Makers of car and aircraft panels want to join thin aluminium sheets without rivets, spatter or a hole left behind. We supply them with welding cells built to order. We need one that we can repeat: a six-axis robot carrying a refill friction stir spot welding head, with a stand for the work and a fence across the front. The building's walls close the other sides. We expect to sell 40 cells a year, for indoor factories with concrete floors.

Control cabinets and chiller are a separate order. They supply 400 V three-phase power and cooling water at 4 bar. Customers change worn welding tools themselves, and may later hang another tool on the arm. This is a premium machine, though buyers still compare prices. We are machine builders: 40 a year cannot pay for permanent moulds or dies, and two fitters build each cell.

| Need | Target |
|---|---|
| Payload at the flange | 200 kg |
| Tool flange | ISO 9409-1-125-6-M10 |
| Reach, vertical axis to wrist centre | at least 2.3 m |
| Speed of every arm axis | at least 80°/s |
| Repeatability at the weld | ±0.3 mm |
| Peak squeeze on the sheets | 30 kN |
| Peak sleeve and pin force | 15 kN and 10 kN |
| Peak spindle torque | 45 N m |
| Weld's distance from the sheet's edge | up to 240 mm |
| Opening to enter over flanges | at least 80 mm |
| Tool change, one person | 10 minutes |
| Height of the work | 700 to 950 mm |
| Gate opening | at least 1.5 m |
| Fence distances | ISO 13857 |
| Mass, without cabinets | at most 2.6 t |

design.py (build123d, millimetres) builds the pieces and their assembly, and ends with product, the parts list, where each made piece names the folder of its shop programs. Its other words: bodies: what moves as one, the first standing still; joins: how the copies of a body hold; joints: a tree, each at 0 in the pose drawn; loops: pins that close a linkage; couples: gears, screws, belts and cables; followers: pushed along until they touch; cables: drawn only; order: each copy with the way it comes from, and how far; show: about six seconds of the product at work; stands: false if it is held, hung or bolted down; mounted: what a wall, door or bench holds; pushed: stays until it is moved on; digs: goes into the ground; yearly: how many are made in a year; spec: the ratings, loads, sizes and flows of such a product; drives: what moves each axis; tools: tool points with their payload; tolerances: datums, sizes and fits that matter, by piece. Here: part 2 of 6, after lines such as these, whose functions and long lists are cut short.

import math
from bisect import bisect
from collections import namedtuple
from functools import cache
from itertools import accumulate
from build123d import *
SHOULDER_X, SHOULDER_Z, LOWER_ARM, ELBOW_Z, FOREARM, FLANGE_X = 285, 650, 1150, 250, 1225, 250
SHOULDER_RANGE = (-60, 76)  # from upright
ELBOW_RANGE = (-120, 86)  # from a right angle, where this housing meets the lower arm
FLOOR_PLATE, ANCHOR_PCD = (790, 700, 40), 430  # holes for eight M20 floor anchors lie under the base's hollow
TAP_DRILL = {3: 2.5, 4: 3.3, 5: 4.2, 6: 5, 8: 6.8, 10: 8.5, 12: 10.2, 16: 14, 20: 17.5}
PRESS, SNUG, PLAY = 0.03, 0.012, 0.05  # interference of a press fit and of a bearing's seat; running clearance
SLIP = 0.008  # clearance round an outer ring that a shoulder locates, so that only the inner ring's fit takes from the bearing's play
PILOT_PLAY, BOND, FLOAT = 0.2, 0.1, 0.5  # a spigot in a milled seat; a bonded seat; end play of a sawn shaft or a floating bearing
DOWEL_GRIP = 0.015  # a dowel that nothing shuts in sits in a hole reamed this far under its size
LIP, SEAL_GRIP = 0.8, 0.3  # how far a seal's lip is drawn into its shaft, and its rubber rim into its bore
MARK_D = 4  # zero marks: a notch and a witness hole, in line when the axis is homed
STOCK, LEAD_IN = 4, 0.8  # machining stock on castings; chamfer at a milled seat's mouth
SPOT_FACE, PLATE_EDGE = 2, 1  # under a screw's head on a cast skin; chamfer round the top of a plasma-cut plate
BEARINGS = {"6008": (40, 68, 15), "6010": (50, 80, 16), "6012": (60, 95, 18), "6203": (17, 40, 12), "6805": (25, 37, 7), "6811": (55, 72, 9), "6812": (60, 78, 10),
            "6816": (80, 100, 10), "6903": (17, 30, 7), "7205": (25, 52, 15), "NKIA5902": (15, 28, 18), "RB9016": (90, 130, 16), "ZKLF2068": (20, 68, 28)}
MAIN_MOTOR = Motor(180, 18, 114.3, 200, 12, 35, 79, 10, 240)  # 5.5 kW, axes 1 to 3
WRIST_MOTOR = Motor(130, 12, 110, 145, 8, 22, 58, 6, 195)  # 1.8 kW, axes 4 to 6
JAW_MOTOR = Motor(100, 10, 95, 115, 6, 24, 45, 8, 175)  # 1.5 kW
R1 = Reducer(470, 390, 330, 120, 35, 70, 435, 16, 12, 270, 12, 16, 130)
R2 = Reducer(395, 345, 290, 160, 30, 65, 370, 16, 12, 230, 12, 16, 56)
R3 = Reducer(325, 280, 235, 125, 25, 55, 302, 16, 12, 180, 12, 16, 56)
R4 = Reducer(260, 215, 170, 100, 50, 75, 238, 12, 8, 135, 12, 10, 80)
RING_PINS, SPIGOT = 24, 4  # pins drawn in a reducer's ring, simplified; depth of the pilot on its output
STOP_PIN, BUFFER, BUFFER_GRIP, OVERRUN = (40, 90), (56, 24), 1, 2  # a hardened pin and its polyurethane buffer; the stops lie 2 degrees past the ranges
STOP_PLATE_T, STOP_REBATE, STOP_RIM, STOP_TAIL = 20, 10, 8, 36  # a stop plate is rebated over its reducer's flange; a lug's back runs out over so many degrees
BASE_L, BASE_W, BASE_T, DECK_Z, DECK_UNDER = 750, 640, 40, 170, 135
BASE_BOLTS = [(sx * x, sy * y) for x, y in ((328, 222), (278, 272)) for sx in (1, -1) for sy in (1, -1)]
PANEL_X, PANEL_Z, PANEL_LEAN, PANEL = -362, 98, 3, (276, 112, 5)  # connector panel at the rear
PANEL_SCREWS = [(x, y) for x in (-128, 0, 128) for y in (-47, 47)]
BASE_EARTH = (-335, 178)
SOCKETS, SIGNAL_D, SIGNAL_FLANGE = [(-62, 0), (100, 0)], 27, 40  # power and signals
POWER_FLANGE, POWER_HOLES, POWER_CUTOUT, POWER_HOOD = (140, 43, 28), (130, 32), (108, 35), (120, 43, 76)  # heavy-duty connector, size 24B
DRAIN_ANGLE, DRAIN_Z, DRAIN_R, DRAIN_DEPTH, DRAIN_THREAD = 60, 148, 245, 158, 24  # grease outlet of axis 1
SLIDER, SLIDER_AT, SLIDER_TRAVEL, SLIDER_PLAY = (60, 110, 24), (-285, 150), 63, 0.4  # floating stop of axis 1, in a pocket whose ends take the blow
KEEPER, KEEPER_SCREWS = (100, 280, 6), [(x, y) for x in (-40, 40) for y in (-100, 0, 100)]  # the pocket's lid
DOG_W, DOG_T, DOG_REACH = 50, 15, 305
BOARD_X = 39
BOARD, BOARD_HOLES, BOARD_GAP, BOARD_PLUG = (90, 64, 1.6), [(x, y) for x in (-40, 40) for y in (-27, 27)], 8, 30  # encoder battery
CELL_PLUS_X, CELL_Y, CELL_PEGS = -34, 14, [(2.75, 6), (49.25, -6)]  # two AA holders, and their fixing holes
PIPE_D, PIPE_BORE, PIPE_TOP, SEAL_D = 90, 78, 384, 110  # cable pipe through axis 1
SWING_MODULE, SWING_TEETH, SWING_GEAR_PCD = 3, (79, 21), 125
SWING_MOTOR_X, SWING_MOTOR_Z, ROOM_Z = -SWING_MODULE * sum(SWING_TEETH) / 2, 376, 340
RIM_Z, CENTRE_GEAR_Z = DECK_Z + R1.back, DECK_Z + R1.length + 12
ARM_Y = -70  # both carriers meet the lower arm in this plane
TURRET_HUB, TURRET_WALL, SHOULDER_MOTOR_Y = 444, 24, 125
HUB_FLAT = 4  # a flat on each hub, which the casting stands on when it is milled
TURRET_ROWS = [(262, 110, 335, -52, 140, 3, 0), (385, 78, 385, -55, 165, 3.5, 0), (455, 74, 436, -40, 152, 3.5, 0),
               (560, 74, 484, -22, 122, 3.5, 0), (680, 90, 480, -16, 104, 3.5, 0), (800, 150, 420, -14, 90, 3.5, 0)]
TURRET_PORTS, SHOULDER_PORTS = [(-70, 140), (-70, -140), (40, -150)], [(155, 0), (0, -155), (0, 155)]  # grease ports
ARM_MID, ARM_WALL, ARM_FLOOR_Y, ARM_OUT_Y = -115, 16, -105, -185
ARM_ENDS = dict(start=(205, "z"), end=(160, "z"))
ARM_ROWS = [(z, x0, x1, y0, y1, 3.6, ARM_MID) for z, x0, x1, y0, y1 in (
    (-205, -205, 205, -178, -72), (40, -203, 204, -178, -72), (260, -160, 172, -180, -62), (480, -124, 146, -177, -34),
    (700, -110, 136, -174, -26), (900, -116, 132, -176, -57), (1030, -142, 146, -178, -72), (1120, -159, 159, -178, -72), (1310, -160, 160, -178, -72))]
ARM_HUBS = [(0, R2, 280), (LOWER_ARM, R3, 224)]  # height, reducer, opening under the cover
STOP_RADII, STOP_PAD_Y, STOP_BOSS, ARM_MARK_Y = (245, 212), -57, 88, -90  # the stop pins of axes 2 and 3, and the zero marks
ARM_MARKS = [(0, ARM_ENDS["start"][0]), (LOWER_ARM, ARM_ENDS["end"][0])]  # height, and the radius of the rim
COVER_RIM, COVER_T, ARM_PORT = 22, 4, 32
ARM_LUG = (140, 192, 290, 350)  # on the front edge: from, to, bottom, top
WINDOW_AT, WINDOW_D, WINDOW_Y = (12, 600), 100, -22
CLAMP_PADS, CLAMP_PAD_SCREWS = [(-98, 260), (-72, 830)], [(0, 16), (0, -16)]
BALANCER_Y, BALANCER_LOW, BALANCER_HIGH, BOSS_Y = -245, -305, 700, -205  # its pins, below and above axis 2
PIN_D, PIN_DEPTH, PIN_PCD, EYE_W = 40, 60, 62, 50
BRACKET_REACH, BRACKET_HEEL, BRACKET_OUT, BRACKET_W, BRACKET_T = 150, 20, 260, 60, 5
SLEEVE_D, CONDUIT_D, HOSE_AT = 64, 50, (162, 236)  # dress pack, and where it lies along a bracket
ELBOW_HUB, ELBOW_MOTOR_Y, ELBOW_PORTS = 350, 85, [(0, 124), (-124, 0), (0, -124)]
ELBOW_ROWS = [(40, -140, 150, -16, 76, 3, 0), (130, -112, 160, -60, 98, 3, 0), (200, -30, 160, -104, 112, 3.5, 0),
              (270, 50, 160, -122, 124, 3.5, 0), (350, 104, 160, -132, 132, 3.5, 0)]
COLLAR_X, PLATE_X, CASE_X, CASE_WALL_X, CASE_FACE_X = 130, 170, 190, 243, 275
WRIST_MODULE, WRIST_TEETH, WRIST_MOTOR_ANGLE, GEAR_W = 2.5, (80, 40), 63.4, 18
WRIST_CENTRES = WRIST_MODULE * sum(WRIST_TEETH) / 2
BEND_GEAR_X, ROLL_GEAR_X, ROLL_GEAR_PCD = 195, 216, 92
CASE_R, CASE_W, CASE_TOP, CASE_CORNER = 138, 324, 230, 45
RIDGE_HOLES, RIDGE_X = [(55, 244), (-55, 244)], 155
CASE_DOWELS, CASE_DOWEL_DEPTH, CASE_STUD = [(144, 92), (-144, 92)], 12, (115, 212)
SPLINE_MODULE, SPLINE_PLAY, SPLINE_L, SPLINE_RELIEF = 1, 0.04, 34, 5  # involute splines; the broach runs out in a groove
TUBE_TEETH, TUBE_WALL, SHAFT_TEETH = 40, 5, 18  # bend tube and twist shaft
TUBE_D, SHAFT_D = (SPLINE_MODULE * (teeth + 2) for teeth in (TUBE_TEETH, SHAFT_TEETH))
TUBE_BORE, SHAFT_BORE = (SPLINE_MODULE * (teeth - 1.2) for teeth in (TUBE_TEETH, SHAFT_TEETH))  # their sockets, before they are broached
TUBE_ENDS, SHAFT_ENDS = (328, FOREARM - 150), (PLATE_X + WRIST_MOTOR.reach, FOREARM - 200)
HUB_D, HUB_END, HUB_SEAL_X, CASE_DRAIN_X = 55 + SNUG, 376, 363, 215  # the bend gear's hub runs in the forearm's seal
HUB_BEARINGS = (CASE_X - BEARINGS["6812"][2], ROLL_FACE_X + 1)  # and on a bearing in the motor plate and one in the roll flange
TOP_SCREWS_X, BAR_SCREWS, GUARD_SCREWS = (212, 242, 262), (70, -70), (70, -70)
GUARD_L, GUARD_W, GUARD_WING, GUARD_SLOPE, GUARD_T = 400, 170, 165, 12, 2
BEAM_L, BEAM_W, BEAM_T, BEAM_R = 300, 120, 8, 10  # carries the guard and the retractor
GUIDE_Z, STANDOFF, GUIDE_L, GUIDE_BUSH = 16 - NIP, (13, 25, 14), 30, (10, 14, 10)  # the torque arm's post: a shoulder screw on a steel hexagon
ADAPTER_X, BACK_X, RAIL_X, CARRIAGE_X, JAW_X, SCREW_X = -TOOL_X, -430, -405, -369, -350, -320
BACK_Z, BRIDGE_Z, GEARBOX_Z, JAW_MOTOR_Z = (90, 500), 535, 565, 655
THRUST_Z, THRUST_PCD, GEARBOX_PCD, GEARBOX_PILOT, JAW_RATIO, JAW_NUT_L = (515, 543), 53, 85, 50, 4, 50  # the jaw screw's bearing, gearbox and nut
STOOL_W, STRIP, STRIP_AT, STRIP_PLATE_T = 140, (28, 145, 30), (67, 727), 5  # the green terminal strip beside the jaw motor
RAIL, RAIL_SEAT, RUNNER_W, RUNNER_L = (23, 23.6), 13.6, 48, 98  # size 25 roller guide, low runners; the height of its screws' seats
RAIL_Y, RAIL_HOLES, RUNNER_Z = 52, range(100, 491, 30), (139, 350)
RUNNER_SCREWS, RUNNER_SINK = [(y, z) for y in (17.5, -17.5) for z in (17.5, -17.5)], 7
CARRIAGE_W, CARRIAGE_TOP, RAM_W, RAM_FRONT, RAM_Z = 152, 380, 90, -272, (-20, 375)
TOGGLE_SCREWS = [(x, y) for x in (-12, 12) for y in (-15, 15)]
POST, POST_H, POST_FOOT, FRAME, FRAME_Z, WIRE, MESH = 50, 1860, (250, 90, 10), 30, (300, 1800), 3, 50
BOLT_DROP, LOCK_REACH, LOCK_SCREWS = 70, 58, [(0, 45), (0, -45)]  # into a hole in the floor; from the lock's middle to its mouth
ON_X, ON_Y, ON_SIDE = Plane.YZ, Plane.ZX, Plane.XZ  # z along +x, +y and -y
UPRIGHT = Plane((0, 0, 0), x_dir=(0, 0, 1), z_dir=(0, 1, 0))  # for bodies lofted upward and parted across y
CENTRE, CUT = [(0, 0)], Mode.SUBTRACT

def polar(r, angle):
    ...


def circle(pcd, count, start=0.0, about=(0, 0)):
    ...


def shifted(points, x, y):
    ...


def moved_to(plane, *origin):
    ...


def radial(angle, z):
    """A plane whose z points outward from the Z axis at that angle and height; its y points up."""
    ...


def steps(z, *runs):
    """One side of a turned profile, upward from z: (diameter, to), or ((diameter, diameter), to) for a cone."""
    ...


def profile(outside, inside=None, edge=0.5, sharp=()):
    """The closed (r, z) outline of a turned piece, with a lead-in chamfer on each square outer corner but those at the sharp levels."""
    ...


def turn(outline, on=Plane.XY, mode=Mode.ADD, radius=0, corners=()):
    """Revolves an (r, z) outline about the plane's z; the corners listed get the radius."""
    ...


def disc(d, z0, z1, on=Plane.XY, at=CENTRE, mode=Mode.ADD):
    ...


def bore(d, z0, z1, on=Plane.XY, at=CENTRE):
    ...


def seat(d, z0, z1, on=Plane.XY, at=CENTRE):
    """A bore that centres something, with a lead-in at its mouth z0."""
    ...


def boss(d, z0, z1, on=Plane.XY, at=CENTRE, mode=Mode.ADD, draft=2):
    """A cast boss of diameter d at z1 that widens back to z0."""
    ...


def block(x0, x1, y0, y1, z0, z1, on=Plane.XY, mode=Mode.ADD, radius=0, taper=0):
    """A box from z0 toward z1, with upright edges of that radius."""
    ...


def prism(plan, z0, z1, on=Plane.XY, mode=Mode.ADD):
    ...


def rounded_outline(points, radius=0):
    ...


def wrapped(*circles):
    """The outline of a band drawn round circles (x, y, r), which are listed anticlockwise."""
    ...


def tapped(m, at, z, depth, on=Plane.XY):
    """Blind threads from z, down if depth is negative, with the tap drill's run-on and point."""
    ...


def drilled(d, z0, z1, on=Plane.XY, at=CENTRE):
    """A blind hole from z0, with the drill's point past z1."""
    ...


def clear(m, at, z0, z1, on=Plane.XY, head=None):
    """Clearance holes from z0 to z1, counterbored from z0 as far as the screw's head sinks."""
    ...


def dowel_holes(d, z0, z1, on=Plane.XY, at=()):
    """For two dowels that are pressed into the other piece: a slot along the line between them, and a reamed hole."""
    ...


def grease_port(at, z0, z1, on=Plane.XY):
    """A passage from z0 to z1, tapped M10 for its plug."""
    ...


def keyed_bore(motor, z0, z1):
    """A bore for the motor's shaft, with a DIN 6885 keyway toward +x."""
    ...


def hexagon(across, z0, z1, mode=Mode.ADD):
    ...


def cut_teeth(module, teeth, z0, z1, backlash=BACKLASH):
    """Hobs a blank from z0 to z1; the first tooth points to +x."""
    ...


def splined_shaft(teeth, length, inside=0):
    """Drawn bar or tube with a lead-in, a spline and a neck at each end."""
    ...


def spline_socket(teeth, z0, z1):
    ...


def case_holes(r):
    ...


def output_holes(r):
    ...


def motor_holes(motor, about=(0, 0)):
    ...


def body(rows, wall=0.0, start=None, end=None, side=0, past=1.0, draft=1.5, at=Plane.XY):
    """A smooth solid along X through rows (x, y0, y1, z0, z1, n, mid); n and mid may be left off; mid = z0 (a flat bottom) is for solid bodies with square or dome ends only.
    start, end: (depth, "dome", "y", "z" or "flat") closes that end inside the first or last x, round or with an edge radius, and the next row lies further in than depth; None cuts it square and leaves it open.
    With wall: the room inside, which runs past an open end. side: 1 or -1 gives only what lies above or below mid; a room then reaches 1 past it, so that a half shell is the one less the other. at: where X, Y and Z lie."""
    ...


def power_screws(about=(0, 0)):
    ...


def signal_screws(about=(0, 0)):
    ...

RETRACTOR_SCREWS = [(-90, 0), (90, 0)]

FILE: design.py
def make_standoff():
    across, high, stud = STANDOFF
    with BuildPart() as standoff:
        hexagon(across, 0, high)
        disc(8, -stud, 0)
        tapped(8, CENTRE, high, -stud)
    return standoff.part


def make_feather_key(key):
    """DIN 6885 A, along y, standing on z = 0."""
    with BuildPart() as feather:
        with BuildSketch():
            SlotOverall(key.length, key.width, rotation=90)
        extrude(amount=key.height)
    return feather.part


def make_lock_nut(m, d, high):
    with BuildPart() as nut:
        turn(profile(steps(0, (d, high)), steps(0, (m, high))))
        with PolarLocations(d / 2, 4):
            Box(4, 5, 2 * high, mode=CUT)
    return nut.part


def rail_section(play=0):
    """Head, waist and foot of the roller rail."""
    half, high = RAIL[0] / 2 + play, RAIL[1] + play
    side = [(0, half), (9 + play, half), (9 + play, half - 3), (16 - play, half - 3), (16 - play, half), (high, half)]
    return rounded_outline([(x, -y) for x, y in side] + side[::-1])


def make_rail():
    """Along z, standing on x = 0."""
    with BuildPart() as rail:
        prism(rail_section(), *BACK_Z)
        clear(6, [(0, z) for z in RAIL_HOLES], RAIL[1], 0, ON_X, head=RAIL_SEAT)
    return rail.part


def make_runner():
    ends = (-RUNNER_L / 2, RUNNER_L / 2)
    with BuildPart() as runner:
        block(5.5, CARRIAGE_X - RAIL_X, -RUNNER_W / 2, RUNNER_W / 2, *ends)
        prism(rail_section(PLAY), *ends, mode=CUT)
        tapped(6, RUNNER_SCREWS, CARRIAGE_X - RAIL_X, -9, ON_X)
    return runner.part


def jaw_nut_screws():
    return [polar(25.5, a) for a in (45, 90, 135, 225, 270, 315)]


JAW_SCREW_TOP = GEARBOX_Z + 27


def make_jaw_screw():
    with BuildPart() as screw:
        turn(profile(steps(RAM_Z[1] - JAW_NUT_L - 4, (25, THRUST_Z[0]), (20 + SNUG, THRUST_Z[1]), (20, THRUST_Z[1] + 19), (15, JAW_SCREW_TOP))))
        block(0, 9.5, -2.5, 2.5, GEARBOX_Z + 2, JAW_SCREW_TOP - 2)  # key
    return screw.part


def make_jaw_nut():
    with BuildPart() as nut:
        turn(profile(steps(-10, (62, 0), (40 - PLAY, JAW_NUT_L)), steps(-10, (25 + PLAY, JAW_NUT_L))))
        block(-24, 24, -40, 40, -10, JAW_NUT_L, mode=Mode.INTERSECT)
        clear(6, jaw_nut_screws(), -10, 0)
    return nut.part


def make_gearbox(part):
    """The jaw's planetary gearbox, from its output face up; its teeth are left off."""
    top, half = JAW_MOTOR_Z - GEARBOX_Z, JAW_MOTOR.square / 2
    with BuildPart() as gearbox:
        if part == "case":
            block(-half, half, -half, half, 0, top, radius=6)
            disc(GEARBOX_PILOT - PLAY, -3, 0)
            turn(profile(steps(-3, (35 + PLAY, 20), (61, 39), (40 + PLAY, 62), (48, 68), (40 + PLAY, top - 4), (JAW_MOTOR.pilot, top)), edge=0), mode=CUT)
            tapped(6, circle(GEARBOX_PCD, 4, 45), 0, 14)
            tapped(6, motor_holes(JAW_MOTOR), top, -14)
        elif part == "output":
            turn(profile(steps(-2, (35, 20 + PLAY), (60, 39 - PLAY)), steps(-2, (15, 30), (0, 32), (16 + PLAY, 39 - PLAY))))
            block(0, 9.8, -2.5, 2.5, -2, 30, mode=CUT)
        else:
            turn(profile(steps(33, (16, 40), (40, 62 + PLAY), (47, 68 - PLAY), (40, top - 5))))
            keyed_bore(JAW_MOTOR, top - JAW_MOTOR.reach - 1, top)
    return gearbox.part


STRIP_SCREWS = [(0, side * (STRIP[1] / 2 - 7)) for side in (1, -1)]


def make_terminal_strip():
    width, length, high = STRIP
    with BuildPart() as strip:
        block(-width / 2, width / 2, -length / 2, length / 2, 0, high, radius=2)
        bore(6, high - 10, high, at=[(x, 14 * k) for x in (-7, 7) for k in range(-3, 4)])
        clear(4, STRIP_SCREWS, high, 0, head=8)
    return strip.part


PLUNGER, PLUNGER_BALL, DIMPLE_D = (3, 4), (2.4, 0.55), 2.5  # case; ball, and how far it stands out


def make_ball_plunger():
    with BuildPart() as plunger:
        turn(profile(steps(0, PLUNGER), edge=0.2))
        with Locations((0, 0, PLUNGER_BALL[0] / 2 - PLUNGER_BALL[1])):
            Sphere(PLUNGER_BALL[0] / 2)
    return plunger.part


def make_grease_nipple():
    """A flush drive-in nipple with a funnel, from its face inward; its ball is left out."""
    d, length = NIPPLE
    with BuildPart() as nipple:
        turn(profile(steps(-length, (d + NIPPLE_GRIP, 0)), steps(-length, (2, -1.5), ((2, d - 1), 0)), 0.2))
    return nipple.part


def make_tommy_screw():
    """DIN 6304 M6, from its tip outward."""
    with BuildPart() as screw:
        turn(profile(steps(0, (6, 44), (11, 56))))
        disc(4, -19, 19, moved_to(ON_X, 0, 0, 50))
    return screw.part


def make_fitting(m, d, length):
    """A screw-in socket or hose fitting: its thread points to -z."""
    with BuildPart() as fitting:
        turn(profile(steps(-8, (m, 0), (d, length))))
        hexagon(d + 1, 0, 6)
        bore(m / 2, -8, length)
    return fitting.part


def make_grommet():
    """Lines a mouth of the cable pipe: its flange lies on z = 0."""
    with BuildPart() as grommet:
        turn(profile(steps(-12, (PIPE_BORE + SEAL_GRIP, 0), (PIPE_D - 2, 4)), steps(-12, (PIPE_BORE - 8, 4)), 1.2))
    return grommet.part


LUG_BARREL = (26, 0, 3.5)


def make_earth_lug():
    with BuildPart() as lug:
        disc(13, 0, 1.5)
        block(0, 14, -3, 3, 0, 1.5)
        disc(7, 12, LUG_BARREL[0], moved_to(ON_X, 0, 0, LUG_BARREL[2]))
        bore(6.4, 0, 1.5)
    return lug.part


def make_floor_plug():
    """The plug at a floor cable's far end, lying along x with the cable at x = 0."""
    with BuildPart() as plug:
        turn(profile(steps(0, ((30, 40), 25), (40, 70), (46, 95)), steps(0, (0, 80), (36, 95))), ON_X)
    return plug.part


def make_toggle_clamp():
    with BuildPart() as clamp:
        block(-18, 18, -22, 22, 0, 3, radius=3)
        block(-18, 18, -7, 7, 3, 62)
        block(-58, -18, -6, 6, 34, 48)
        disc(8, 10, 56, at=[(-50, 0)])
        disc(16, 0, 10, at=[(-50, 0)])
        block(-7, 7, -4, 4, 62, 190)
        clear(5, TOGGLE_SCREWS, 0, 3)
    return clamp.part


def make_toggle_grip():
    with BuildPart() as grip:
        block(-12, 12, -8, 8, 125, 198, radius=6)
        block(-7, 7, -4, 4, 125, 190, mode=CUT)
    return grip.part


def make_mesh(width):
    """Welded mesh in the xz plane; its round wires are drawn square."""
    high = FRAME_Z[1] - FRAME_Z[0] - 40
    across, up = round(width / MESH), round(high / MESH)
    dx, dz = (width - WIRE) / across, (high - WIRE) / up
    gaps = [Wire.make_rect(dx - WIRE, dz - WIRE, Plane(at)) for at in GridLocations(dx, dz, across, up).local_locations]
    with BuildPart() as mesh:
        extrude(Face(Wire.make_rect(width, high), gaps).moved(ON_SIDE.location), amount=WIRE, dir=ON_SIDE.z_dir, clean=False)
    return mesh.part


def make_post_cap():
    with BuildPart() as cap:
        block(-POST / 2, POST / 2, -POST / 2, POST / 2, 0, 5, radius=4)
        block(3 - POST / 2, POST / 2 - 3, 3 - POST / 2, POST / 2 - 3, 0, -14, radius=1)
    return cap.part


CLIP_REACH = 48  # from a post's middle to the panel's edge


def make_panel_clip(angle):
    """A collar round the post, with a jaw for the panel's stile."""
    jaw = Plane(Rot(0, 0, angle))
    with BuildPart() as clip:
        block(-POST / 2 - 4, POST / 2 + 4, -POST / 2 - 4, POST / 2 + 4, -25, 25, radius=5)
        block(0, CLIP_REACH + 18, -FRAME / 2 - 4, FRAME / 2 + 4, -25, 25, jaw)
        block(-POST / 2, POST / 2, -POST / 2, POST / 2, -25, 25, mode=CUT, radius=4)
        block(CLIP_REACH, CLIP_REACH + 18, -FRAME / 2, FRAME / 2, -25, 25, jaw, CUT)
    return clip.part


HINGE_OUT = 22  # from a hinge's pin to the face that it is welded on


def make_hinge_half(pin):
    """A weld-on lift-off hinge: the pin's half reaches to -x, and so does the knuckle's."""
    with BuildPart() as half:
        z0, z1 = (-50, 0) if pin else (0, 50)
        disc(22, z0, z1)
        block(-HINGE_OUT, 0, -7, 7, z0, z1)
        disc(12, 0, 40) if pin else bore(12 + 2 * PLAY, 0, 42)
    return half.part


def make_castor(wheel):
    on = moved_to(ON_X, 0, 0, 38)
    with BuildPart() as castor:
        if wheel:
            turn(profile(steps(-11, (75, 11)), steps(-11, (8, 11)), 3), on)
        else:
            block(-15, 15, -15, 15, 38, 90)
            disc(30, -15, 15, on)
            block(-11.5, 11.5, -20, 20, 0, 82, mode=CUT)
            disc(8, -15, 15, on)
            block(2 - FRAME / 2, FRAME / 2 - 2, 2 - FRAME / 2, FRAME / 2 - 2, 90, 130, radius=3)
    return castor.part


def make_drop_bolt(rod):
    """Its collar meets the guide when it is up, and its handle when it is down."""
    with BuildPart() as bolt:
        if rod:
            disc(16, -290, 172 + BOLT_DROP, at=[(0, 13)])
            disc(22, -8, 0, at=[(0, 13)])
            disc(12, 0, 70, moved_to(ON_Y, 0, 13, 156 + BOLT_DROP))
        else:
            block(-20, 20, 0, 26, 0, 150)
            bore(16 + 2 * PLAY, 0, 150, at=[(0, 13)])
    return bolt.part


def make_gate_actuator():
    """The lock's coded bolt, on the other leaf."""
    with BuildPart() as actuator:
        block(-15, 25, -55, 55, 0, 14, ON_SIDE, radius=4)
        turn(profile(steps(14, (12, 34)), edge=2), moved_to(ON_SIDE, 15, 0, 0))
        clear(5, LOCK_SCREWS, 14, 0, ON_SIDE, head=7)
    return actuator.part


def make_gate_switch():
    """A guard lock: its head reaches over the other leaf, which shuts against it, and holds that leaf's bolt."""
    with BuildPart() as switch:
        block(-30, 30, -60, 60, 0, 40, ON_SIDE, radius=6)
        block(-LOCK_REACH - 15, 0, -22, 22, 15, 40, ON_SIDE, radius=6)
        bore(18, 15, 36, ON_SIDE, [(-LOCK_REACH, 0)])
        clear(5, LOCK_SCREWS, 40, 0, ON_SIDE, head=7)
    return switch.part


def make_floor_anchor():
    """Its head, and its shank as far as the floor; the thread in the concrete is left off."""
    with BuildPart() as anchor:
        turn(profile(steps(-POST_FOOT[2], (12, 0), (24, 2.5)), sharp=[-POST_FOOT[2]]))
        hexagon(18, 2.5, 10)
    return anchor.part


def make_nut(m, across, high):
    with BuildPart() as nut:
        hexagon(across, 0, high)
        bore(m, 0, high)
    return nut.part


# ================================================================ base
PANEL_PLANE = Plane((PANEL_X, 0, PANEL_Z), x_dir=(0, -1, 0), z_dir=(-math.cos(math.radians(PANEL_LEAN)), 0, math.sin(math.radians(PANEL_LEAN))))
BASE_PORTS, DRAIN, BASE_MARK = circle(170, 3, DRAIN_ANGLE), radial(DRAIN_ANGLE, DRAIN_Z), radial(270, DRAIN_Z - 6)
SLIDER_WAY, SLIDER_TOP = moved_to(Plane.XY, SLIDER_AT[0], 0, 0), SLIDER_AT[1] + SLIDER[2]
SLIDER_POCKET = [way * half for half in (SLIDER[0] / 2, SLIDER[1] / 2 + SLIDER_TRAVEL) for way in (-1, 1)]
SLIDER_PAD = [way * (side / 2 + 4) for side in KEEPER[:2] for way in (-1, 1)]
BUFFER_Z = SLIDER[2] + KEEPER[2] + 1  # on the slider's stub


def make_floor_plate():
    length, width, thick = FLOOR_PLATE
    with BuildPart() as plate:
        block(-length / 2, length / 2, -width / 2, width / 2, 0, thick, radius=20)
        chamfer(plate.edges().group_by(Axis.Z)[-1], PLATE_EDGE)
        bore(20, 0, thick, at=BASE_BOLTS)
        clear(20, circle(ANCHOR_PCD, 8, 22.5), 0, thick)
    return plate.part


@cache
def base_shape():
    foot = PANEL_X - (PANEL_Z - 20) * math.tan(math.radians(PANEL_LEAN))
    with BuildPart() as shape:
        block(-BASE_L / 2, BASE_L / 2, -BASE_W / 2, BASE_W / 2, -STOCK, BASE_T + 2, radius=60, taper=3)
        fillet(shape.edges().group_by(Axis.Z)[-1], 8)
        turn([(0, 20), (300, 20), (298, BASE_T - 2), (266, 66), (240, 164), (186, 166), (182, DECK_Z + SPIGOT + STOCK), (0, DECK_Z + SPIGOT + STOCK)], radius=22, corners=[3, 4])
        block(foot, -150, -152, 152, 20, 160, radius=6, taper=PANEL_LEAN)
        block(*SLIDER_PAD, SLIDER_AT[1], SLIDER_TOP + STOCK, SLIDER_WAY, radius=8, taper=2)
        block(*[v - math.copysign(STOCK, v) for v in SLIDER_POCKET], SLIDER_TOP + STOCK, SLIDER_AT[1] + STOCK, SLIDER_WAY, CUT, radius=10, taper=2)
        for angle in (37, 143, 217, 323):  # ribs toward the bolts
            rib = Plane(Rot(0, 0, angle))
            for z, reach, half in ((30, 362, 14), (145, 240, 9)):
                with BuildSketch(rib.offset(z)):
                    with Locations(((reach + 180) / 2, 0)):
                        RectangleRounded(reach - 180, 2 * half, 8)
            loft()
    return shape.part


@cache
def base_hollow():
    with BuildPart() as hollow:
        turn([(0, -34), (250, -34), (252, -STOCK), (222, DECK_UNDER - STOCK), (PIPE_D / 2 - STOCK, DECK_UNDER - STOCK), (PIPE_D / 2 - STOCK, DECK_Z - 10),
              (100, DECK_Z - 10), (102, DECK_Z + SPIGOT + STOCK), (100, DECK_Z + 36), (0, DECK_Z + 36)], radius=14, corners=[3])
        block(PANEL_X + 20, -150, -118, 118, 16, 138, radius=12)
        block(-116, 116, -37, 37, 20, -40, PANEL_PLANE, radius=10)
    return hollow.part


def make_base():
    with BuildPart() as base:
        add(base_shape())
        add(base_hollow(), mode=CUT)
        bore(1200, -STOCK, 0)
        bore(400, DECK_Z + SPIGOT, DECK_Z + 20)
        seat(R1.carrier, DECK_Z + SPIGOT, DECK_Z)
        seat(PIPE_D, DECK_UNDER - STOCK, DECK_Z)
        clear(R1.out_m, output_holes(R1), DECK_UNDER - 10, DECK_Z, head=DECK_UNDER)
        clear(20, BASE_BOLTS, BASE_T + 6, 0, head=BASE_T)
        bore(10, DECK_UNDER - 10, DECK_Z, at=BASE_PORTS)
        tapped(5, PANEL_SCREWS, 0, -11, PANEL_PLANE)
        tapped(6, [BASE_EARTH], BASE_T + 2, -13)
        drilled(TAP_DRILL[16], DRAIN_R + 5, DRAIN_R - DRAIN_DEPTH, DRAIN)
        bore(16, DRAIN_R + 5, DRAIN_R - DRAIN_THREAD, DRAIN)
        drilled(MARK_D, DRAIN_R + 5, DRAIN_R - 4, BASE_MARK)
        block(*SLIDER_PAD, SLIDER_TOP, SLIDER_TOP + STOCK, SLIDER_WAY, CUT)
        block(*SLIDER_POCKET, SLIDER_AT[1], SLIDER_TOP, SLIDER_WAY, CUT, radius=11)
        tapped(8, KEEPER_SCREWS, SLIDER_TOP, -15, SLIDER_WAY)
    return base.part


def make_connector_panel():
    with BuildPart() as panel:
        block(-PANEL[0] / 2, PANEL[0] / 2, -PANEL[1] / 2, PANEL[1] / 2, 0, PANEL[2], radius=6)
        clear(5, PANEL_SCREWS, 0, PANEL[2])
        block(SOCKETS[0][0] - POWER_CUTOUT[0] / 2, SOCKETS[0][0] + POWER_CUTOUT[0] / 2, -POWER_CUTOUT[1] / 2, POWER_CUTOUT[1] / 2, 0, PANEL[2], mode=CUT, radius=2)
        bore(SIGNAL_D, 0, PANEL[2], at=SOCKETS[1:])
        bore(4, 0, PANEL[2], at=power_screws(SOCKETS[0]) + signal_screws(SOCKETS[1]))
        bore(3, 0, PANEL[2], at=shifted(BOARD_HOLES, BOARD_X, 0))
    return panel.part


def make_stop_slider():
    """The turret's dog pushes it to the end of its pocket, so that the axis can pass half a turn either way. The drive's peak, 35 kN, bends its stub by 135 MPa."""
    half, top = (SLIDER[0] - SLIDER_PLAY) / 2, SLIDER[2] - SLIDER_PLAY
    with BuildPart() as slider:
        block(-half, half, -SLIDER[1] / 2, SLIDER[1] / 2, 0, top, radius=12)
        disc(STOP_PIN[0], top, BUFFER_Z + BUFFER[1])
    return slider.part


def make_stop_keeper():
    length, width = 2 * SLIDER_TRAVEL + STOP_PIN[0] + 4, STOP_PIN[0] + 2
    with BuildPart() as keeper:
        block(-KEEPER[0] / 2, KEEPER[0] / 2, -KEEPER[1] / 2, KEEPER[1] / 2, 0, KEEPER[2], radius=6)
        with BuildSketch():
            SlotOverall(length, width, rotation=90)
        extrude(amount=KEEPER[2], mode=CUT)
        clear(8, KEEPER_SCREWS, 0, KEEPER[2])
    return keeper.part


def holes_between(r, start, end):
    """A reducer's case holes between two angles."""
    return [p for p in case_holes(r) if (math.degrees(math.atan2(p[1], p[0])) - start) % 360 < end - start]


def ring_sector(r, start, end, *lugs, rim=0):
    """Part of a ring that lies on a reducer's flange, under its screws, with lugs of those outlines."""
    inner, outer = r.pilot / 2 + 1, r.flange / 2 + rim
    with BuildSketch() as plan:
        with BuildLine():
            for radius in (inner, outer):
                CenterArc((0, 0), radius, start, end - start)
            for angle in (start, end):
                Line(polar(inner, angle), polar(outer, angle))
        make_face()
        for lug in lugs:
            Polygon(*lug, align=None)
    return plan.sketch


DOG_SPAN = (-64, 64)


def make_swing_dog():
    root = R1.case_pcd / 2 - 10
    lug = [(root, -70), (DOG_REACH - 45, -DOG_W / 2), (DOG_REACH, -DOG_W / 2), (DOG_REACH, DOG_W / 2), (DOG_REACH - 45, DOG_W / 2), (root, 70)]
    with BuildPart() as dog:
        prism(ring_sector(R1, *DOG_SPAN, lug), 0, DOG_T)
        clear(R1.case_m, holes_between(R1, *DOG_SPAN), 0, DOG_T)
    return dog.part


def make_battery_board():
    with BuildPart() as board:
        block(-BOARD[0] / 2, BOARD[0] / 2, -BOARD[1] / 2, BOARD[1] / 2, 0, BOARD[2])
        bore(3.2, 0, BOARD[2], at=BOARD_HOLES)
        bore(2.6, 0, BOARD[2], at=[p for y in (CELL_Y, -CELL_Y) for p in shifted(CELL_PEGS, CELL_PLUS_X, y)])
    return board.part


CABLE_PIPE = profile(steps(DECK_UNDER - STOCK - 8, (PIPE_D + 8, DECK_UNDER - STOCK), (PIPE_D - BOND, PIPE_TOP)), steps(DECK_UNDER - STOCK - 8, (PIPE_BORE, PIPE_TOP)), 1)


def make_cable_pipe():
    with BuildPart() as pipe:
        turn(CABLE_PIPE)
    return pipe.part


# ================================================================ turret
CENTRE_GEAR_W, SWING_PINION_W = 26, 30
CENTRE_GEAR = profile(steps(0, (SWING_MODULE * (SWING_TEETH[0] + 2), CENTRE_GEAR_W)), steps(0, (104, 16), (142, CENTRE_GEAR_W)))
SWING_PINION = profile(steps(0, (54, 24), (SWING_MODULE * (SWING_TEETH[1] + 2), 24 + SWING_PINION_W)), steps(0, (MAIN_MOTOR.shaft, 24 + SWING_PINION_W)))
PILOT_L = 30  # how far a casting centres a reducer; past that it is cored wider
MOTOR_PAD, PAD_CLEARING = 192, 12  # the face that is milled for a main motor, and how far above it the casting is cleared
SHOULDER_SIDE, SHOULDER_BACK = moved_to(ON_SIDE, SHOULDER_X, 0, SHOULDER_Z), moved_to(ON_Y, SHOULDER_X, 0, SHOULDER_Z)


def make_centre_gear():
    with BuildPart() as gear:
        turn(CENTRE_GEAR)
        cut_teeth(SWING_MODULE, SWING_TEETH[0], 0, CENTRE_GEAR_W)
        clear(8, circle(SWING_GEAR_PCD, 6), 0, 16)
    return gear.part


def make_swing_pinion():
    with BuildPart() as pinion:
        turn(SWING_PINION)
        cut_teeth(SWING_MODULE, SWING_TEETH[1], 24, 24 + SWING_PINION_W)
        keyed_bore(MAIN_MOTOR, 0, 24 + SWING_PINION_W)
        bore(6, 0, 30, radial(180, 10))
    return pinion.part


def pin_screws(z=0):
    return circle(PIN_PCD, 4, 45, (0, z))


def hub_shape(d, face, pad, on):
    """A joint's barrel, from the reducer's face to the motor's seat, drafted both ways from the parting."""
    turn([(0, face - STOCK), (d / 2 - 1, face - STOCK), (d / 2, 0), (d / 2 - pad / 50, pad - 5), (136, pad - 3), (132, pad + STOCK), (0, pad + STOCK)], on, radius=16, corners=[3])


def hub_hollow(r, face, pad, clearing, on):
    """The room for the reducer, with the core's prints at both ends."""
    floor, a, b = ARM_Y + r.length + 7, r.pilot / 2 - STOCK, MAIN_MOTOR.pilot / 2 - STOCK
    turn([(0, -clearing[1]), (clearing[0] - 5, -clearing[1]), (clearing[0], face - STOCK), (a, face - STOCK), (a, face + PILOT_L), (a + 7, face + PILOT_L + 7), (a + 7, floor), (b, floor), (b, pad + STOCK), (b - 2, pad + 34), (0, pad + 34)], on)


def motor_pad(z, on):
    block(-MOTOR_PAD / 2, MOTOR_PAD / 2, -MOTOR_PAD / 2, MOTOR_PAD / 2, z, z + PAD_CLEARING, on, CUT, radius=12)


def machine_hub(r, pad, on):
    """Seats and threads for a reducer's case and its motor."""
    face = ARM_Y + r.back
    bore(r.flange + 2, face - STOCK, face, on)
    seat(r.pilot, face, face + PILOT_L + 5, on)
    tapped(r.case_m, case_holes(r), face, 24, on)
    motor_pad(pad, on)
    seat(MAIN_MOTOR.pilot, pad, ARM_Y + r.length, on)
    tapped(MAIN_MOTOR.m, motor_holes(MAIN_MOTOR), pad, -15, on)

@cache
def turret_shape():
    with BuildPart() as shape:
        turn([(0, RIM_Z - STOCK), (R1.flange / 2, RIM_Z - STOCK), (R1.flange / 2 - 3, 362), (0, 374)], radius=26, corners=[2])
        for way in (1, -1):  # the swing motor's pad, and a pad for the axis' zero mark on each flank
            block(-56, 56, RIM_Z + 2, 342, way * 215, way * (R1.flange / 2 + 2), ON_SIDE, radius=8, taper=2)
            block(SWING_MOTOR_X - 98, SWING_MOTOR_X + 94, 326, SWING_MOTOR_Z + STOCK + 2, 0, way * 96, ON_SIDE, radius=14, taper=2)
        add(body(TURRET_ROWS, start=(50, "dome"), end=(40, "dome"), at=UPRIGHT))
        hub_shape(TURRET_HUB, ARM_Y + R2.back, SHOULDER_MOTOR_Y, SHOULDER_BACK)
        boss(102, 0, STOCK - BOSS_Y, SHOULDER_SIDE, [(0, BALANCER_LOW)])
        boss(124, 0, 130, SHOULDER_SIDE, [(0, BALANCER_LOW)], draft=3)
    return shape.part


@cache
def turret_hollow():
    with BuildPart() as hollow:
        turn([(0, RIM_Z - 30), (R1.pilot / 2 - STOCK, RIM_Z - 30), (R1.pilot / 2 - STOCK, CENTRE_GEAR_Z - 4), (188, ROOM_Z), (SEAL_D / 2 - STOCK, ROOM_Z), (SEAL_D / 2 - STOCK, 400), (0, 400)], radius=4, corners=[3])
        disc(MAIN_MOTOR.pilot - 2 * STOCK, ROOM_Z - 10, 400, at=[(SWING_MOTOR_X, 0)])
    return hollow.part


@cache
def upright_hollow():
    """The room in the upright, between the two reducers' walls, with its window and the balancer pin's hole for prints."""
    with BuildPart() as hollow:
        add(body(TURRET_ROWS, TURRET_WALL, start=(50, "dome"), end=(40, "dome"), at=UPRIGHT))
        disc(R1.pilot + 2 * TURRET_WALL - 16, RIM_Z, ROOM_Z + TURRET_WALL - 4, mode=CUT)
        disc(R2.pilot + 2 * TURRET_WALL, -100, 200, SHOULDER_BACK, mode=CUT)
        disc(R2.flange + 3 * TURRET_WALL, -100, 12, SHOULDER_BACK, mode=CUT)
        block(0, 600, -100, 200, 514, 900, mode=CUT)
        block(202, 318, 362, 428, -60, -195, ON_SIDE, radius=24, taper=1.5)
        turn([(0, -20), (36, -20), (33, 110), (PIN_D / 2 - 5, 135), (PIN_D / 2 - 5, STOCK - BOSS_Y), (PIN_D / 2 - 6, 30 - BOSS_Y), (0, 30 - BOSS_Y)], moved_to(ON_SIDE, SHOULDER_X, 0, SHOULDER_Z + BALANCER_LOW))
    return hollow.part


@cache
def shoulder_hollow():
    with BuildPart() as hollow:
        hub_hollow(R2, ARM_Y + R2.back, SHOULDER_MOTOR_Y, (R2.flange / 2 + 14, 70), SHOULDER_BACK)
    return hollow.part


def make_turret():
    with BuildPart() as turret:
        add(turret_shape())
        add([turret_hollow(), shoulder_hollow(), upright_hollow()], mode=CUT)
        bore(R1.flange + 20, RIM_Z - STOCK, RIM_Z)
        seat(R1.pilot, RIM_Z, DECK_Z + R1.length + 3)
        bore(SEAL_D, ROOM_Z - 1, 390)
        tapped(R1.case_m, case_holes(R1), RIM_Z, 24)
        block(SWING_MOTOR_X - 110, SWING_MOTOR_X + 110, -110, 110, SWING_MOTOR_Z, SWING_MOTOR_Z + 12, mode=CUT)
        seat(MAIN_MOTOR.pilot, SWING_MOTOR_Z, ROOM_Z - 1, at=[(SWING_MOTOR_X, 0)])
        tapped(MAIN_MOTOR.m, motor_holes(MAIN_MOTOR, (SWING_MOTOR_X, 0)), SWING_MOTOR_Z, -20)
        machine_hub(R2, SHOULDER_MOTOR_Y, SHOULDER_BACK)
        block(TURRET_HUB / 2 - HUB_FLAT, TURRET_HUB, -80, 80, -20, SHOULDER_MOTOR_Y, SHOULDER_BACK, CUT)
        bore(120, -BOSS_Y, STOCK - BOSS_Y, SHOULDER_SIDE, [(0, BALANCER_LOW)])
        seat(PIN_D, -BOSS_Y, -BOSS_Y - PIN_DEPTH - 4, SHOULDER_SIDE, [(0, BALANCER_LOW)])
        tapped(6, pin_screws(BALANCER_LOW), -BOSS_Y, -11, SHOULDER_SIDE)
        bore(10, ROOM_Z - 1, 378, at=TURRET_PORTS)
        bore(10, ARM_Y + R2.length, SHOULDER_MOTOR_Y, SHOULDER_BACK, SHOULDER_PORTS)
    return turret.part


# ================================================================ lower arm and balancer
def cover_screws(opening):
    return circle(opening + COVER_RIM, 6 if opening > WINDOW_D else 4, 0 if opening > WINDOW_D else 45)


ARM_RECESS = 2 * ARM_PORT + 40  # cast round the grease ports


def arm_ports():
    return [(x, z) for z, _, _ in ARM_HUBS for x in (ARM_PORT, -ARM_PORT)]


def stop_pins():
    return [(0, STOP_RADII[0]), (0, LOWER_ARM - STOP_RADII[1])]


def stop_faces(k):
    """Where the lugs of axis 2 (k = 0) or 3 meet the stop pin, as angles round the reducer."""
    low, high = SHOULDER_RANGE if k == 0 else (180 - ELBOW_RANGE[1], 180 - ELBOW_RANGE[0])
    past = OVERRUN + math.degrees(math.asin(BUFFER[0] / 2 / STOP_RADII[k]))
    return low - past, high + past


def stop_span(k):
    """A stop plate ends midway between two screws, behind its lugs."""
    pitch, (low, high) = 360 / ARM_HUBS[k][1].case_n, stop_faces(k)
    return pitch * math.floor((low - STOP_TAIL) / pitch), pitch * math.ceil((high + STOP_TAIL) / pitch)


def stop_tooling_holes(k):
    """They hold a stop plate on the mill."""
    return [polar(ARM_HUBS[k][1].flange / 2 + 3 * STOP_RIM, face + way * STOP_TAIL / 2) for face, way in zip(stop_faces(k), (-1, 1))]


def stop_plate(k):
    """The drive's peak and the arm's weight put 76 kN on a lug, and 100 MPa in its root."""
    r, tip = ARM_HUBS[k][1], STOP_RADII[k] + 15
    lugs = [[polar(r.case_pcd / 2, face), polar(r.case_pcd / 2, face + way * STOP_TAIL), polar(r.flange / 2 + STOP_RIM - 1, face + way * STOP_TAIL), polar(tip, face + way * 10), polar(tip, face)][::-way]
            for face, way in zip(stop_faces(k), (-1, 1))]
    with BuildPart() as plate:
        prism(ring_sector(r, *stop_span(k), *lugs, rim=STOP_RIM), 0, STOP_PLATE_T)
        fillet([e for e in plate.edges().filter_by(Axis.Z) if any(math.dist(tuple(e.center())[:2], polar(r.flange / 2 + STOP_RIM, face)) < 0.01 for face in stop_faces(k))], 8)
        bore(r.flange + 1, STOP_PLATE_T - STOP_REBATE, STOP_PLATE_T)
        clear(r.case_m, holes_between(r, *stop_span(k)), 0, STOP_PLATE_T)
        clear(8, stop_tooling_holes(k), 0, STOP_PLATE_T)
    return plate.part


def make_shoulder_stop():
    return stop_plate(0)


def make_elbow_stop():
    return stop_plate(1)


@cache
def lower_arm_shape():
    with BuildPart() as shape:
        add(body(ARM_ROWS, at=UPRIGHT, **ARM_ENDS))
        for z, r, opening in ARM_HUBS:
            boss(r.carrier + 36, -ARM_MID, -ARM_Y - SPIGOT - STOCK, ON_SIDE, [(0, z)], draft=6)
            boss(opening + 2 * COVER_RIM + 2, -ARM_MID, STOCK - ARM_OUT_Y, ON_SIDE, [(0, z)], draft=6)
            boss(ARM_RECESS, -ARM_Y - SPIGOT - STOCK, 8 - ARM_Y, ON_SIDE, [(0, z)], CUT, 5)
        boss(96, -ARM_MID - 30, STOCK - BOSS_Y, ON_SIDE, [(0, BALANCER_HIGH)], draft=10)
        boss(62, -ARM_MID, STOCK - ARM_OUT_Y, ON_SIDE, CLAMP_PADS, draft=3)
        boss(WINDOW_D + 2 * COVER_RIM + 2, 80, -WINDOW_Y - STOCK, ON_SIDE, [WINDOW_AT], draft=8)
        boss(STOP_BOSS, 76, -STOP_PAD_Y - STOCK, ON_SIDE, stop_pins(), draft=4)
        for way in (1, -1):
            block(*ARM_LUG, -ARM_MID, way * 24 - ARM_MID, ON_SIDE, radius=6, taper=4)
    return shape.part


@cache
def lower_arm_hollow():
    with BuildPart() as hollow:
        add(body(ARM_ROWS, ARM_WALL, at=UPRIGHT, **ARM_ENDS))
        for z, r, opening in ARM_HUBS:
            disc(opening + 2 * COVER_RIM, 50, STOCK - ARM_FLOOR_Y, ON_SIDE, [(0, z)], CUT)  # the floor that is bolted to the carrier
            boss(opening - 4, STOCK - ARM_FLOOR_Y, 36 - ARM_OUT_Y, ON_SIDE, [(0, z)], draft=1)
        disc(90, -ARM_MID + 12, 200, ON_SIDE, [(0, BALANCER_HIGH)], CUT)  # metal behind the balancer's pin
        boss(PIN_D - 10, -ARM_MID, 26 - BOSS_Y, ON_SIDE, [(0, BALANCER_HIGH)], draft=1)
        disc(STOP_BOSS, 50, PIN_DEPTH + 10 - STOP_PAD_Y, ON_SIDE, stop_pins(), CUT)  # and round the stop pins
        boss(STOP_PIN[0] - 10, PIN_DEPTH + 20 - STOP_PAD_Y, -26 - STOP_PAD_Y, ON_SIDE, stop_pins(), draft=1)
        boss(WINDOW_D - 2, 70, -WINDOW_Y - 30, ON_SIDE, [WINDOW_AT], draft=1)
    return hollow.part


def make_lower_arm():
    with BuildPart() as arm:
        add(lower_arm_shape())
        add(lower_arm_hollow(), mode=CUT)
        for z, r, opening in ARM_HUBS:
            on = moved_to(ON_SIDE, 0, 0, z)
            bore(r.carrier + 44, -ARM_Y - SPIGOT - STOCK, -ARM_Y - SPIGOT, on)
            seat(r.carrier, -ARM_Y - SPIGOT, -ARM_Y, on)
            bore(opening + 2 * COVER_RIM + 10, -ARM_OUT_Y, STOCK - ARM_OUT_Y, on)
            clear(r.out_m, output_holes(r), STOCK + 1 - ARM_FLOOR_Y, -ARM_Y, on, head=-ARM_FLOOR_Y)
            tapped(6, cover_screws(opening), -ARM_OUT_Y, -12, on)
        bore(10, -ARM_Y, STOCK + 1 - ARM_FLOOR_Y, ON_SIDE, arm_ports())
        bore(110, -BOSS_Y, STOCK - BOSS_Y, ON_SIDE, [(0, BALANCER_HIGH)])
        seat(PIN_D, -BOSS_Y, -BOSS_Y - PIN_DEPTH - 4, ON_SIDE, [(0, BALANCER_HIGH)])
        tapped(6, pin_screws(BALANCER_HIGH), -BOSS_Y, -11, ON_SIDE)
        bore(70, -ARM_OUT_Y, STOCK - ARM_OUT_Y, ON_SIDE, CLAMP_PADS)
        tapped(8, [p for pad in CLAMP_PADS for p in shifted(CLAMP_PAD_SCREWS, *pad)], -ARM_OUT_Y, -13, ON_SIDE)
        bore(WINDOW_D + 2 * COVER_RIM + 10, -WINDOW_Y - STOCK, -WINDOW_Y, ON_SIDE, [WINDOW_AT])
        tapped(6, shifted(cover_screws(WINDOW_D), *WINDOW_AT), -WINDOW_Y, 12, ON_SIDE)
        bore(STOP_BOSS + 6, -STOP_PAD_Y - STOCK, -STOP_PAD_Y, ON_SIDE, stop_pins())
        seat(STOP_PIN[0] - DOWEL_GRIP, -STOP_PAD_Y, PIN_DEPTH - STOP_PAD_Y, ON_SIDE, stop_pins())
        for z, rim in ARM_MARKS:
            drilled(MARK_D, -rim - 2, 10 - rim, ON_X, [(ARM_MARK_Y, z)])
    return arm.part


def round_cover(opening):
    with BuildPart() as cover:
        disc(opening + 2 * COVER_RIM, 0, COVER_T)
        clear(6, cover_screws(opening), 0, COVER_T)
    return cover.part


def make_shoulder_cover():
    return round_cover(ARM_HUBS[0][2])


def make_elbow_cover():
    return round_cover(ARM_HUBS[1][2])


def make_window_cover():
    return round_cover(WINDOW_D)


PIN_END = BOSS_Y - BALANCER_Y + EYE_W / 2 + 0.5
BALANCER_PIN = profile(steps(-PIN_DEPTH, (PIN_D - 2 * PLAY, 0), (80, PIN_END - EYE_W - 1), (PIN_D - PLAY, PIN_END)), edge=1)


def make_balancer_pin():
    with BuildPart() as pin:
        turn(BALANCER_PIN)
        tapped(12, CENTRE, PIN_END, -24)
        clear(6, pin_screws(), PIN_END - EYE_W - 1, 0, head=8)
    return pin.part


def make_pin_washer():
    with BuildPart() as washer:
        disc(62, 0, 6)
        clear(12, CENTRE, 0, 6)
    return washer.part


def angle_section(length, height, t):
    """A bent strip seen from its edge: along x from 0, then up; bent to a radius of 1.2 thicknesses."""
    with BuildSketch() as edge:
        Polygon((0, 0), (length, 0), (length, height), (length - t, height), (length - t, t), (0, t), align=None)
        fillet([v for v in edge.vertices() if math.dist((v.X, v.Y), (length, 0)) < 1e-6], 2.2 * t)
        fillet([v for v in edge.vertices() if math.dist((v.X, v.Y), (length - t, t)) < 1e-6], 1.2 * t)
    return edge.sketch


def make_hose_bracket():
    with BuildPart() as bracket:
        prism(angle_section(BRACKET_REACH + BRACKET_HEEL, BRACKET_OUT, BRACKET_T), -BRACKET_W / 2, BRACKET_W / 2, moved_to(ON_SIDE, -BRACKET_HEEL, 0, 0))
        clear(8, CLAMP_PAD_SCREWS, 0, BRACKET_T)
        clear(8, [(0, z) for z in HOSE_AT], BRACKET_REACH - BRACKET_T, BRACKET_REACH, ON_X)
    return bracket.part


# ================================================================ elbow
ELBOW_AXIS = moved_to(ON_X, 0, 0, ELBOW_Z)
WRIST_MOTORS = [polar(WRIST_CENTRES, WRIST_MOTOR_ANGLE), polar(WRIST_CENTRES, 180 - WRIST_MOTOR_ANGLE), (0, 0)]  # roll, bend, twist
CASE_BOLTS = [polar(123, a) for a in (0, 180, 240, 300)] + [(y, z) for y, z in ((148, 134), (-148, 134), (67, 215), (-67, 215))]


def case_outline(less=0):
    y, z = CASE_W / 2 - CASE_CORNER, CASE_TOP - CASE_CORNER
    return wrapped((0, 0, CASE_R - less), (y, 110, CASE_CORNER - less), (y, z, CASE_CORNER - less), (-y, z, CASE_CORNER - less), (-y, 110, CASE_CORNER - less))


@cache
def elbow_shape():
    with BuildPart() as shape:
        hub_shape(ELBOW_HUB, ARM_Y + R3.back, ELBOW_MOTOR_Y, ON_Y)
        add(body(ELBOW_ROWS, start=(30, "dome"), end=(20, "dome"), at=UPRIGHT))
        prism(case_outline(), COLLAR_X, PLATE_X + STOCK, ELBOW_AXIS)
        block(-80, 80, CASE_TOP - 20, CASE_TOP + 28, COLLAR_X, RIDGE_X, ELBOW_AXIS, radius=12)
    return shape.part


@cache
def elbow_hollow():
    a = WRIST_MOTOR.square / 2 + 4
    y, z = WRIST_MOTORS[0]
    with BuildPart() as hollow:
        hub_hollow(R3, ARM_Y + R3.back, ELBOW_MOTOR_Y, (R3.flange / 2 + 13, 130), ON_Y)
        prism(rounded_outline([(-a, -a), (a, -a), (a, z - a), (y + a, z - a), (y + a, z + a), (-y - a, z + a), (-y - a, z - a), (-a, z - a)], 8), -70, PLATE_X + 20, ELBOW_AXIS)
        block(-a - 20, a + 20, -a + 10, a + 10, -69, COLLAR_X - 30, ELBOW_AXIS, radius=8)  # room for the twist motor's plugs
        block(0, CASE_W / 2, -26, 26, -68, COLLAR_X - 34, ELBOW_AXIS, radius=10)  # window that its power plug goes in by
        block(-46, 46, -116, 0, 96, PLATE_X + 20, ELBOW_AXIS, radius=14)  # pocket in the heavy corner
        block(-125, -35, 110, 200, STOCK - ARM_Y - R3.back, 125, ON_SIDE, radius=8)  # the shoulder's thin heel is cored off
    return hollow.part


def make_elbow_housing():
    with BuildPart() as housing:
        add(elbow_shape())
        add(elbow_hollow(), mode=CUT)
        machine_hub(R3, ELBOW_MOTOR_Y, ON_Y)
        block(-70, 70, -ELBOW_HUB, HUB_FLAT - ELBOW_HUB / 2, -30, ELBOW_MOTOR_Y, ON_Y, CUT)
        block(-CASE_W, CASE_W, -CASE_R - 10, CASE_W, PLATE_X, PLATE_X + STOCK, ELBOW_AXIS, CUT)
        tapped(10, CASE_BOLTS, PLATE_X, -21, ELBOW_AXIS)
        bore(8, PLATE_X, PLATE_X - 12, ELBOW_AXIS, CASE_DOWELS)
        bore(10, COLLAR_X, RIDGE_X, ELBOW_AXIS, RIDGE_HOLES)
        bore(10, ARM_Y + R3.length, ELBOW_MOTOR_Y + PAD_CLEARING, ON_Y, ELBOW_PORTS)
    return housing.part


HUB_WINDOW = 73  # behind the bend gear's bearing; the twist motor's coupling comes out through it with the motor


def make_motor_plate():
    with BuildPart() as plate:
        prism(case_outline(), PLATE_X, CASE_X)
        seat(WRIST_MOTOR.pilot, PLATE_X, CASE_X, at=WRIST_MOTORS[:2])
        seat(WRIST_MOTOR.pilot, PLATE_X, PLATE_X + SPIGOT)
        bore(HUB_WINDOW, PLATE_X, CASE_X)
        seat(BEARINGS["6812"][1] + SLIP, CASE_X, HUB_BEARINGS[0])
        bore(WRIST_MOTOR.m, PLATE_X, CASE_X, at=[p for at in WRIST_MOTORS for p in motor_holes(WRIST_MOTOR, at)])
        clear(10, CASE_BOLTS, PLATE_X, CASE_X)
        dowel_holes(8, PLATE_X, CASE_X, at=CASE_DOWELS)
    return plate.part


CASE_TOP_PLANE = Plane((0, CASE_TOP, 0), x_dir=(0, 0, 1), z_dir=(0, 1, 0))
CASE_TOP_SCREWS = [(TOP_SCREWS_X[0], y / 2) for y in BAR_SCREWS] + [(x, y / 2) for x in TOP_SCREWS_X[1:] for y in GUARD_SCREWS]


def make_gear_case():
    with BuildPart() as case:
        prism(case_outline(), CASE_X, CASE_FACE_X)
        with BuildSketch(Plane.XY.offset(CASE_X)) as room:
            Circle(R4.pilot / 2 + 1)
            with Locations(*WRIST_MOTORS[:2]):
                Circle(58)
            with Locations((0, WRIST_MOTORS[0][1] - 10)):
                Rectangle(2 * WRIST_MOTORS[0][0], 80)
        extrude(amount=CASE_WALL_X - CASE_X, mode=CUT)
        seat(R4.pilot, CASE_FACE_X, CASE_X)
        clear(10, CASE_BOLTS, CASE_FACE_X, CASE_X, head=CASE_X + 42)
        dowel_holes(8, CASE_X, CASE_X + CASE_DOWEL_DEPTH, at=CASE_DOWELS)
        tapped(R4.case_m, case_holes(R4), CASE_FACE_X, -18)
        tapped(8, CASE_TOP_SCREWS, 0, -18, CASE_TOP_PLANE)
        tapped(8, [CASE_STUD], CASE_W / 2, -12, ON_X)
        bore(10, CASE_WALL_X, CASE_FACE_X, at=[(0, 150)])  # grease port
        grease_port([(0, CASE_DRAIN_X)], CASE_R, R4.pilot / 2, ON_SIDE)  # and its drain
    return case.part


WHEEL_D = WRIST_MODULE * (WRIST_TEETH[0] + 2)
WRIST_PINION = profile(steps(0, (WRIST_MODULE * (WRIST_TEETH[1] + 2), GEAR_W), (44, 2 * GEAR_W)), steps(0, (WRIST_MOTOR.shaft, 2 * GEAR_W)))
ROLL_GEAR = profile(steps(0, (WHEEL_D, GEAR_W)), steps(0, (105, 8), (72, GEAR_W)))
COUPLING_X = (PLATE_X + 12, SHAFT_ENDS[0] + 3, SHAFT_ENDS[0] + SPLINE_L)  # its ends, and between them the middle of the broaches' groove
BEND_GEAR = profile(steps(HUB_BEARINGS[0], (60 + SNUG, CASE_X), (65, BEND_GEAR_X), (WHEEL_D, BEND_GEAR_X + GEAR_W), (58, HUB_BEARINGS[1]), (HUB_D, HUB_END - 4), ((HUB_D, 52), HUB_END)),
                    steps(HUB_BEARINGS[0], (43, COUPLING_X[2] + 8), (37, TUBE_ENDS[0]), (TUBE_D + 2, TUBE_ENDS[0] + SPLINE_RELIEF), (TUBE_BORE, HUB_END - 10), ((TUBE_BORE, 48), HUB_END)))
COUPLING_SET_SCREW = radial(180, COUPLING_X[0] + 16)
TWIST_COUPLING = profile(steps(COUPLING_X[0], (38, COUPLING_X[2])),
                         steps(COUPLING_X[0], (WRIST_MOTOR.shaft, COUPLING_X[1] - SPLINE_RELIEF / 2), (WRIST_MOTOR.shaft + 6.4, COUPLING_X[1] + SPLINE_RELIEF / 2), (SHAFT_BORE, COUPLING_X[2] - 4), ((SHAFT_BORE, 25), COUPLING_X[2])))


def make_wrist_pinion():
    with BuildPart() as pinion:
        turn(WRIST_PINION)
        cut_teeth(WRIST_MODULE, WRIST_TEETH[1], 0, GEAR_W)
        keyed_bore(WRIST_MOTOR, 0, 2 * GEAR_W)
        bore(6, 0, 30, radial(180, 1.5 * GEAR_W))
    return pinion.part


def make_roll_gear():
    with BuildPart() as gear:
        turn(ROLL_GEAR)
        cut_teeth(WRIST_MODULE, WRIST_TEETH[0], 0, GEAR_W)
        clear(6, circle(ROLL_GEAR_PCD, 6), 8, GEAR_W)
    return gear.part


def make_bend_gear():
    with BuildPart() as gear:
        turn(BEND_GEAR)
        cut_teeth(WRIST_MODULE, WRIST_TEETH[0], BEND_GEAR_X, BEND_GEAR_X + GEAR_W)
        spline_socket(TUBE_TEETH, TUBE_ENDS[0] + SPLINE_RELIEF / 2, HUB_END)
    return gear.part


def make_twist_coupling():
    with BuildPart() as coupling:
        turn(TWIST_COUPLING)
        keyed_bore(WRIST_MOTOR, *COUPLING_X[:2])
        spline_socket(SHAFT_TEETH, *COUPLING_X[1:])
        bore(6, 0, 30, COUPLING_SET_SCREW)
    return coupling.part


TUBE_L, SHAFT_L = (end - start - 2 * FLOAT for start, end in (TUBE_ENDS, SHAFT_ENDS))


def make_bend_tube():
    return splined_shaft(TUBE_TEETH, TUBE_L, TUBE_D - 2 * TUBE_WALL)


def make_twist_shaft():
    return splined_shaft(SHAFT_TEETH, SHAFT_L)


BAR, BAR_ENDS, BAR_CLAMP = (35, 15), (-325, 95), -300


def make_cable_bar():
    with BuildPart() as bar:
        block(-BAR[0] / 2, BAR[0] / 2, *BAR_ENDS, 0, BAR[1])
        clear(8, [(0, y / 2) for y in BAR_SCREWS] + [(0, BAR_CLAMP)], 0, BAR[1])
    return bar.part


GUARD_TAB, GUARD_R, GUARD_FOLD, GUARD_X = 62, 6, 62, 231
GUARD_PLANE = Plane(Pos(GUARD_TAB, 0, -GUARD_R) * Rot(0, GUARD_SLOPE, 0) * Pos(0, 0, GUARD_R))  # underside of the sloping roof
RETRACTOR_AT, GUARD_HOLES = (180, 46), [(x - GUARD_X, y / 2) for x in TOP_SCREWS_X[1:] for y in GUARD_SCREWS]
BEAM_TAB = GUARD_TAB + (GUARD_R - BEAM_R - BEAM_T) * math.tan(math.radians(GUARD_SLOPE / 2))
BEAM_FROM = BEAM_TAB - GUARD_TAB  # the slope begins as much later as the tab ends sooner
GUARD_WING_OUTLINE = [(12, 0), (GUARD_L, 0), (GUARD_L, GUARD_WING - 30), (GUARD_L - 30, GUARD_WING), (70, GUARD_WING), (12, 80)]


def make_guard():
    """A roof over the forearm's root: a tab on the gear case, a slope, and two wings folded down."""
    with BuildPart() as guard:
        block(0, GUARD_TAB, -GUARD_W / 2, GUARD_W / 2, 0, GUARD_T)
        with BuildSketch(moved_to(ON_X, GUARD_TAB, 0, GUARD_T / 2)):
            Rectangle(GUARD_W, GUARD_T)
        revolve(axis=Axis((GUARD_TAB, 0, -GUARD_R), (0, 1, 0)), revolution_arc=GUARD_SLOPE)
        block(0, GUARD_L, -GUARD_W / 2, GUARD_W / 2, 0, GUARD_T, GUARD_PLANE)
        for side in (1, -1):
            hinge = GUARD_PLANE.location * Pos(0, side * GUARD_W / 2, -GUARD_R)
            with BuildSketch(Plane(hinge * Pos((GUARD_L + 12) / 2, 0, GUARD_R + GUARD_T / 2) * ON_SIDE.location)):
                Rectangle(GUARD_L - 12, GUARD_T)
            revolve(axis=Axis(hinge.position, GUARD_PLANE.x_dir * -side), revolution_arc=GUARD_FOLD)
            prism(rounded_outline([(x, side * y) for x, y in GUARD_WING_OUTLINE][::side]), GUARD_R, GUARD_R + GUARD_T, Plane(hinge * Rot(-side * GUARD_FOLD, 0, 0)))
        clear(8, GUARD_HOLES, 0, GUARD_T)
        clear(6, shifted(RETRACTOR_SCREWS, *RETRACTOR_AT), 0, GUARD_T, GUARD_PLANE)
    return guard.part
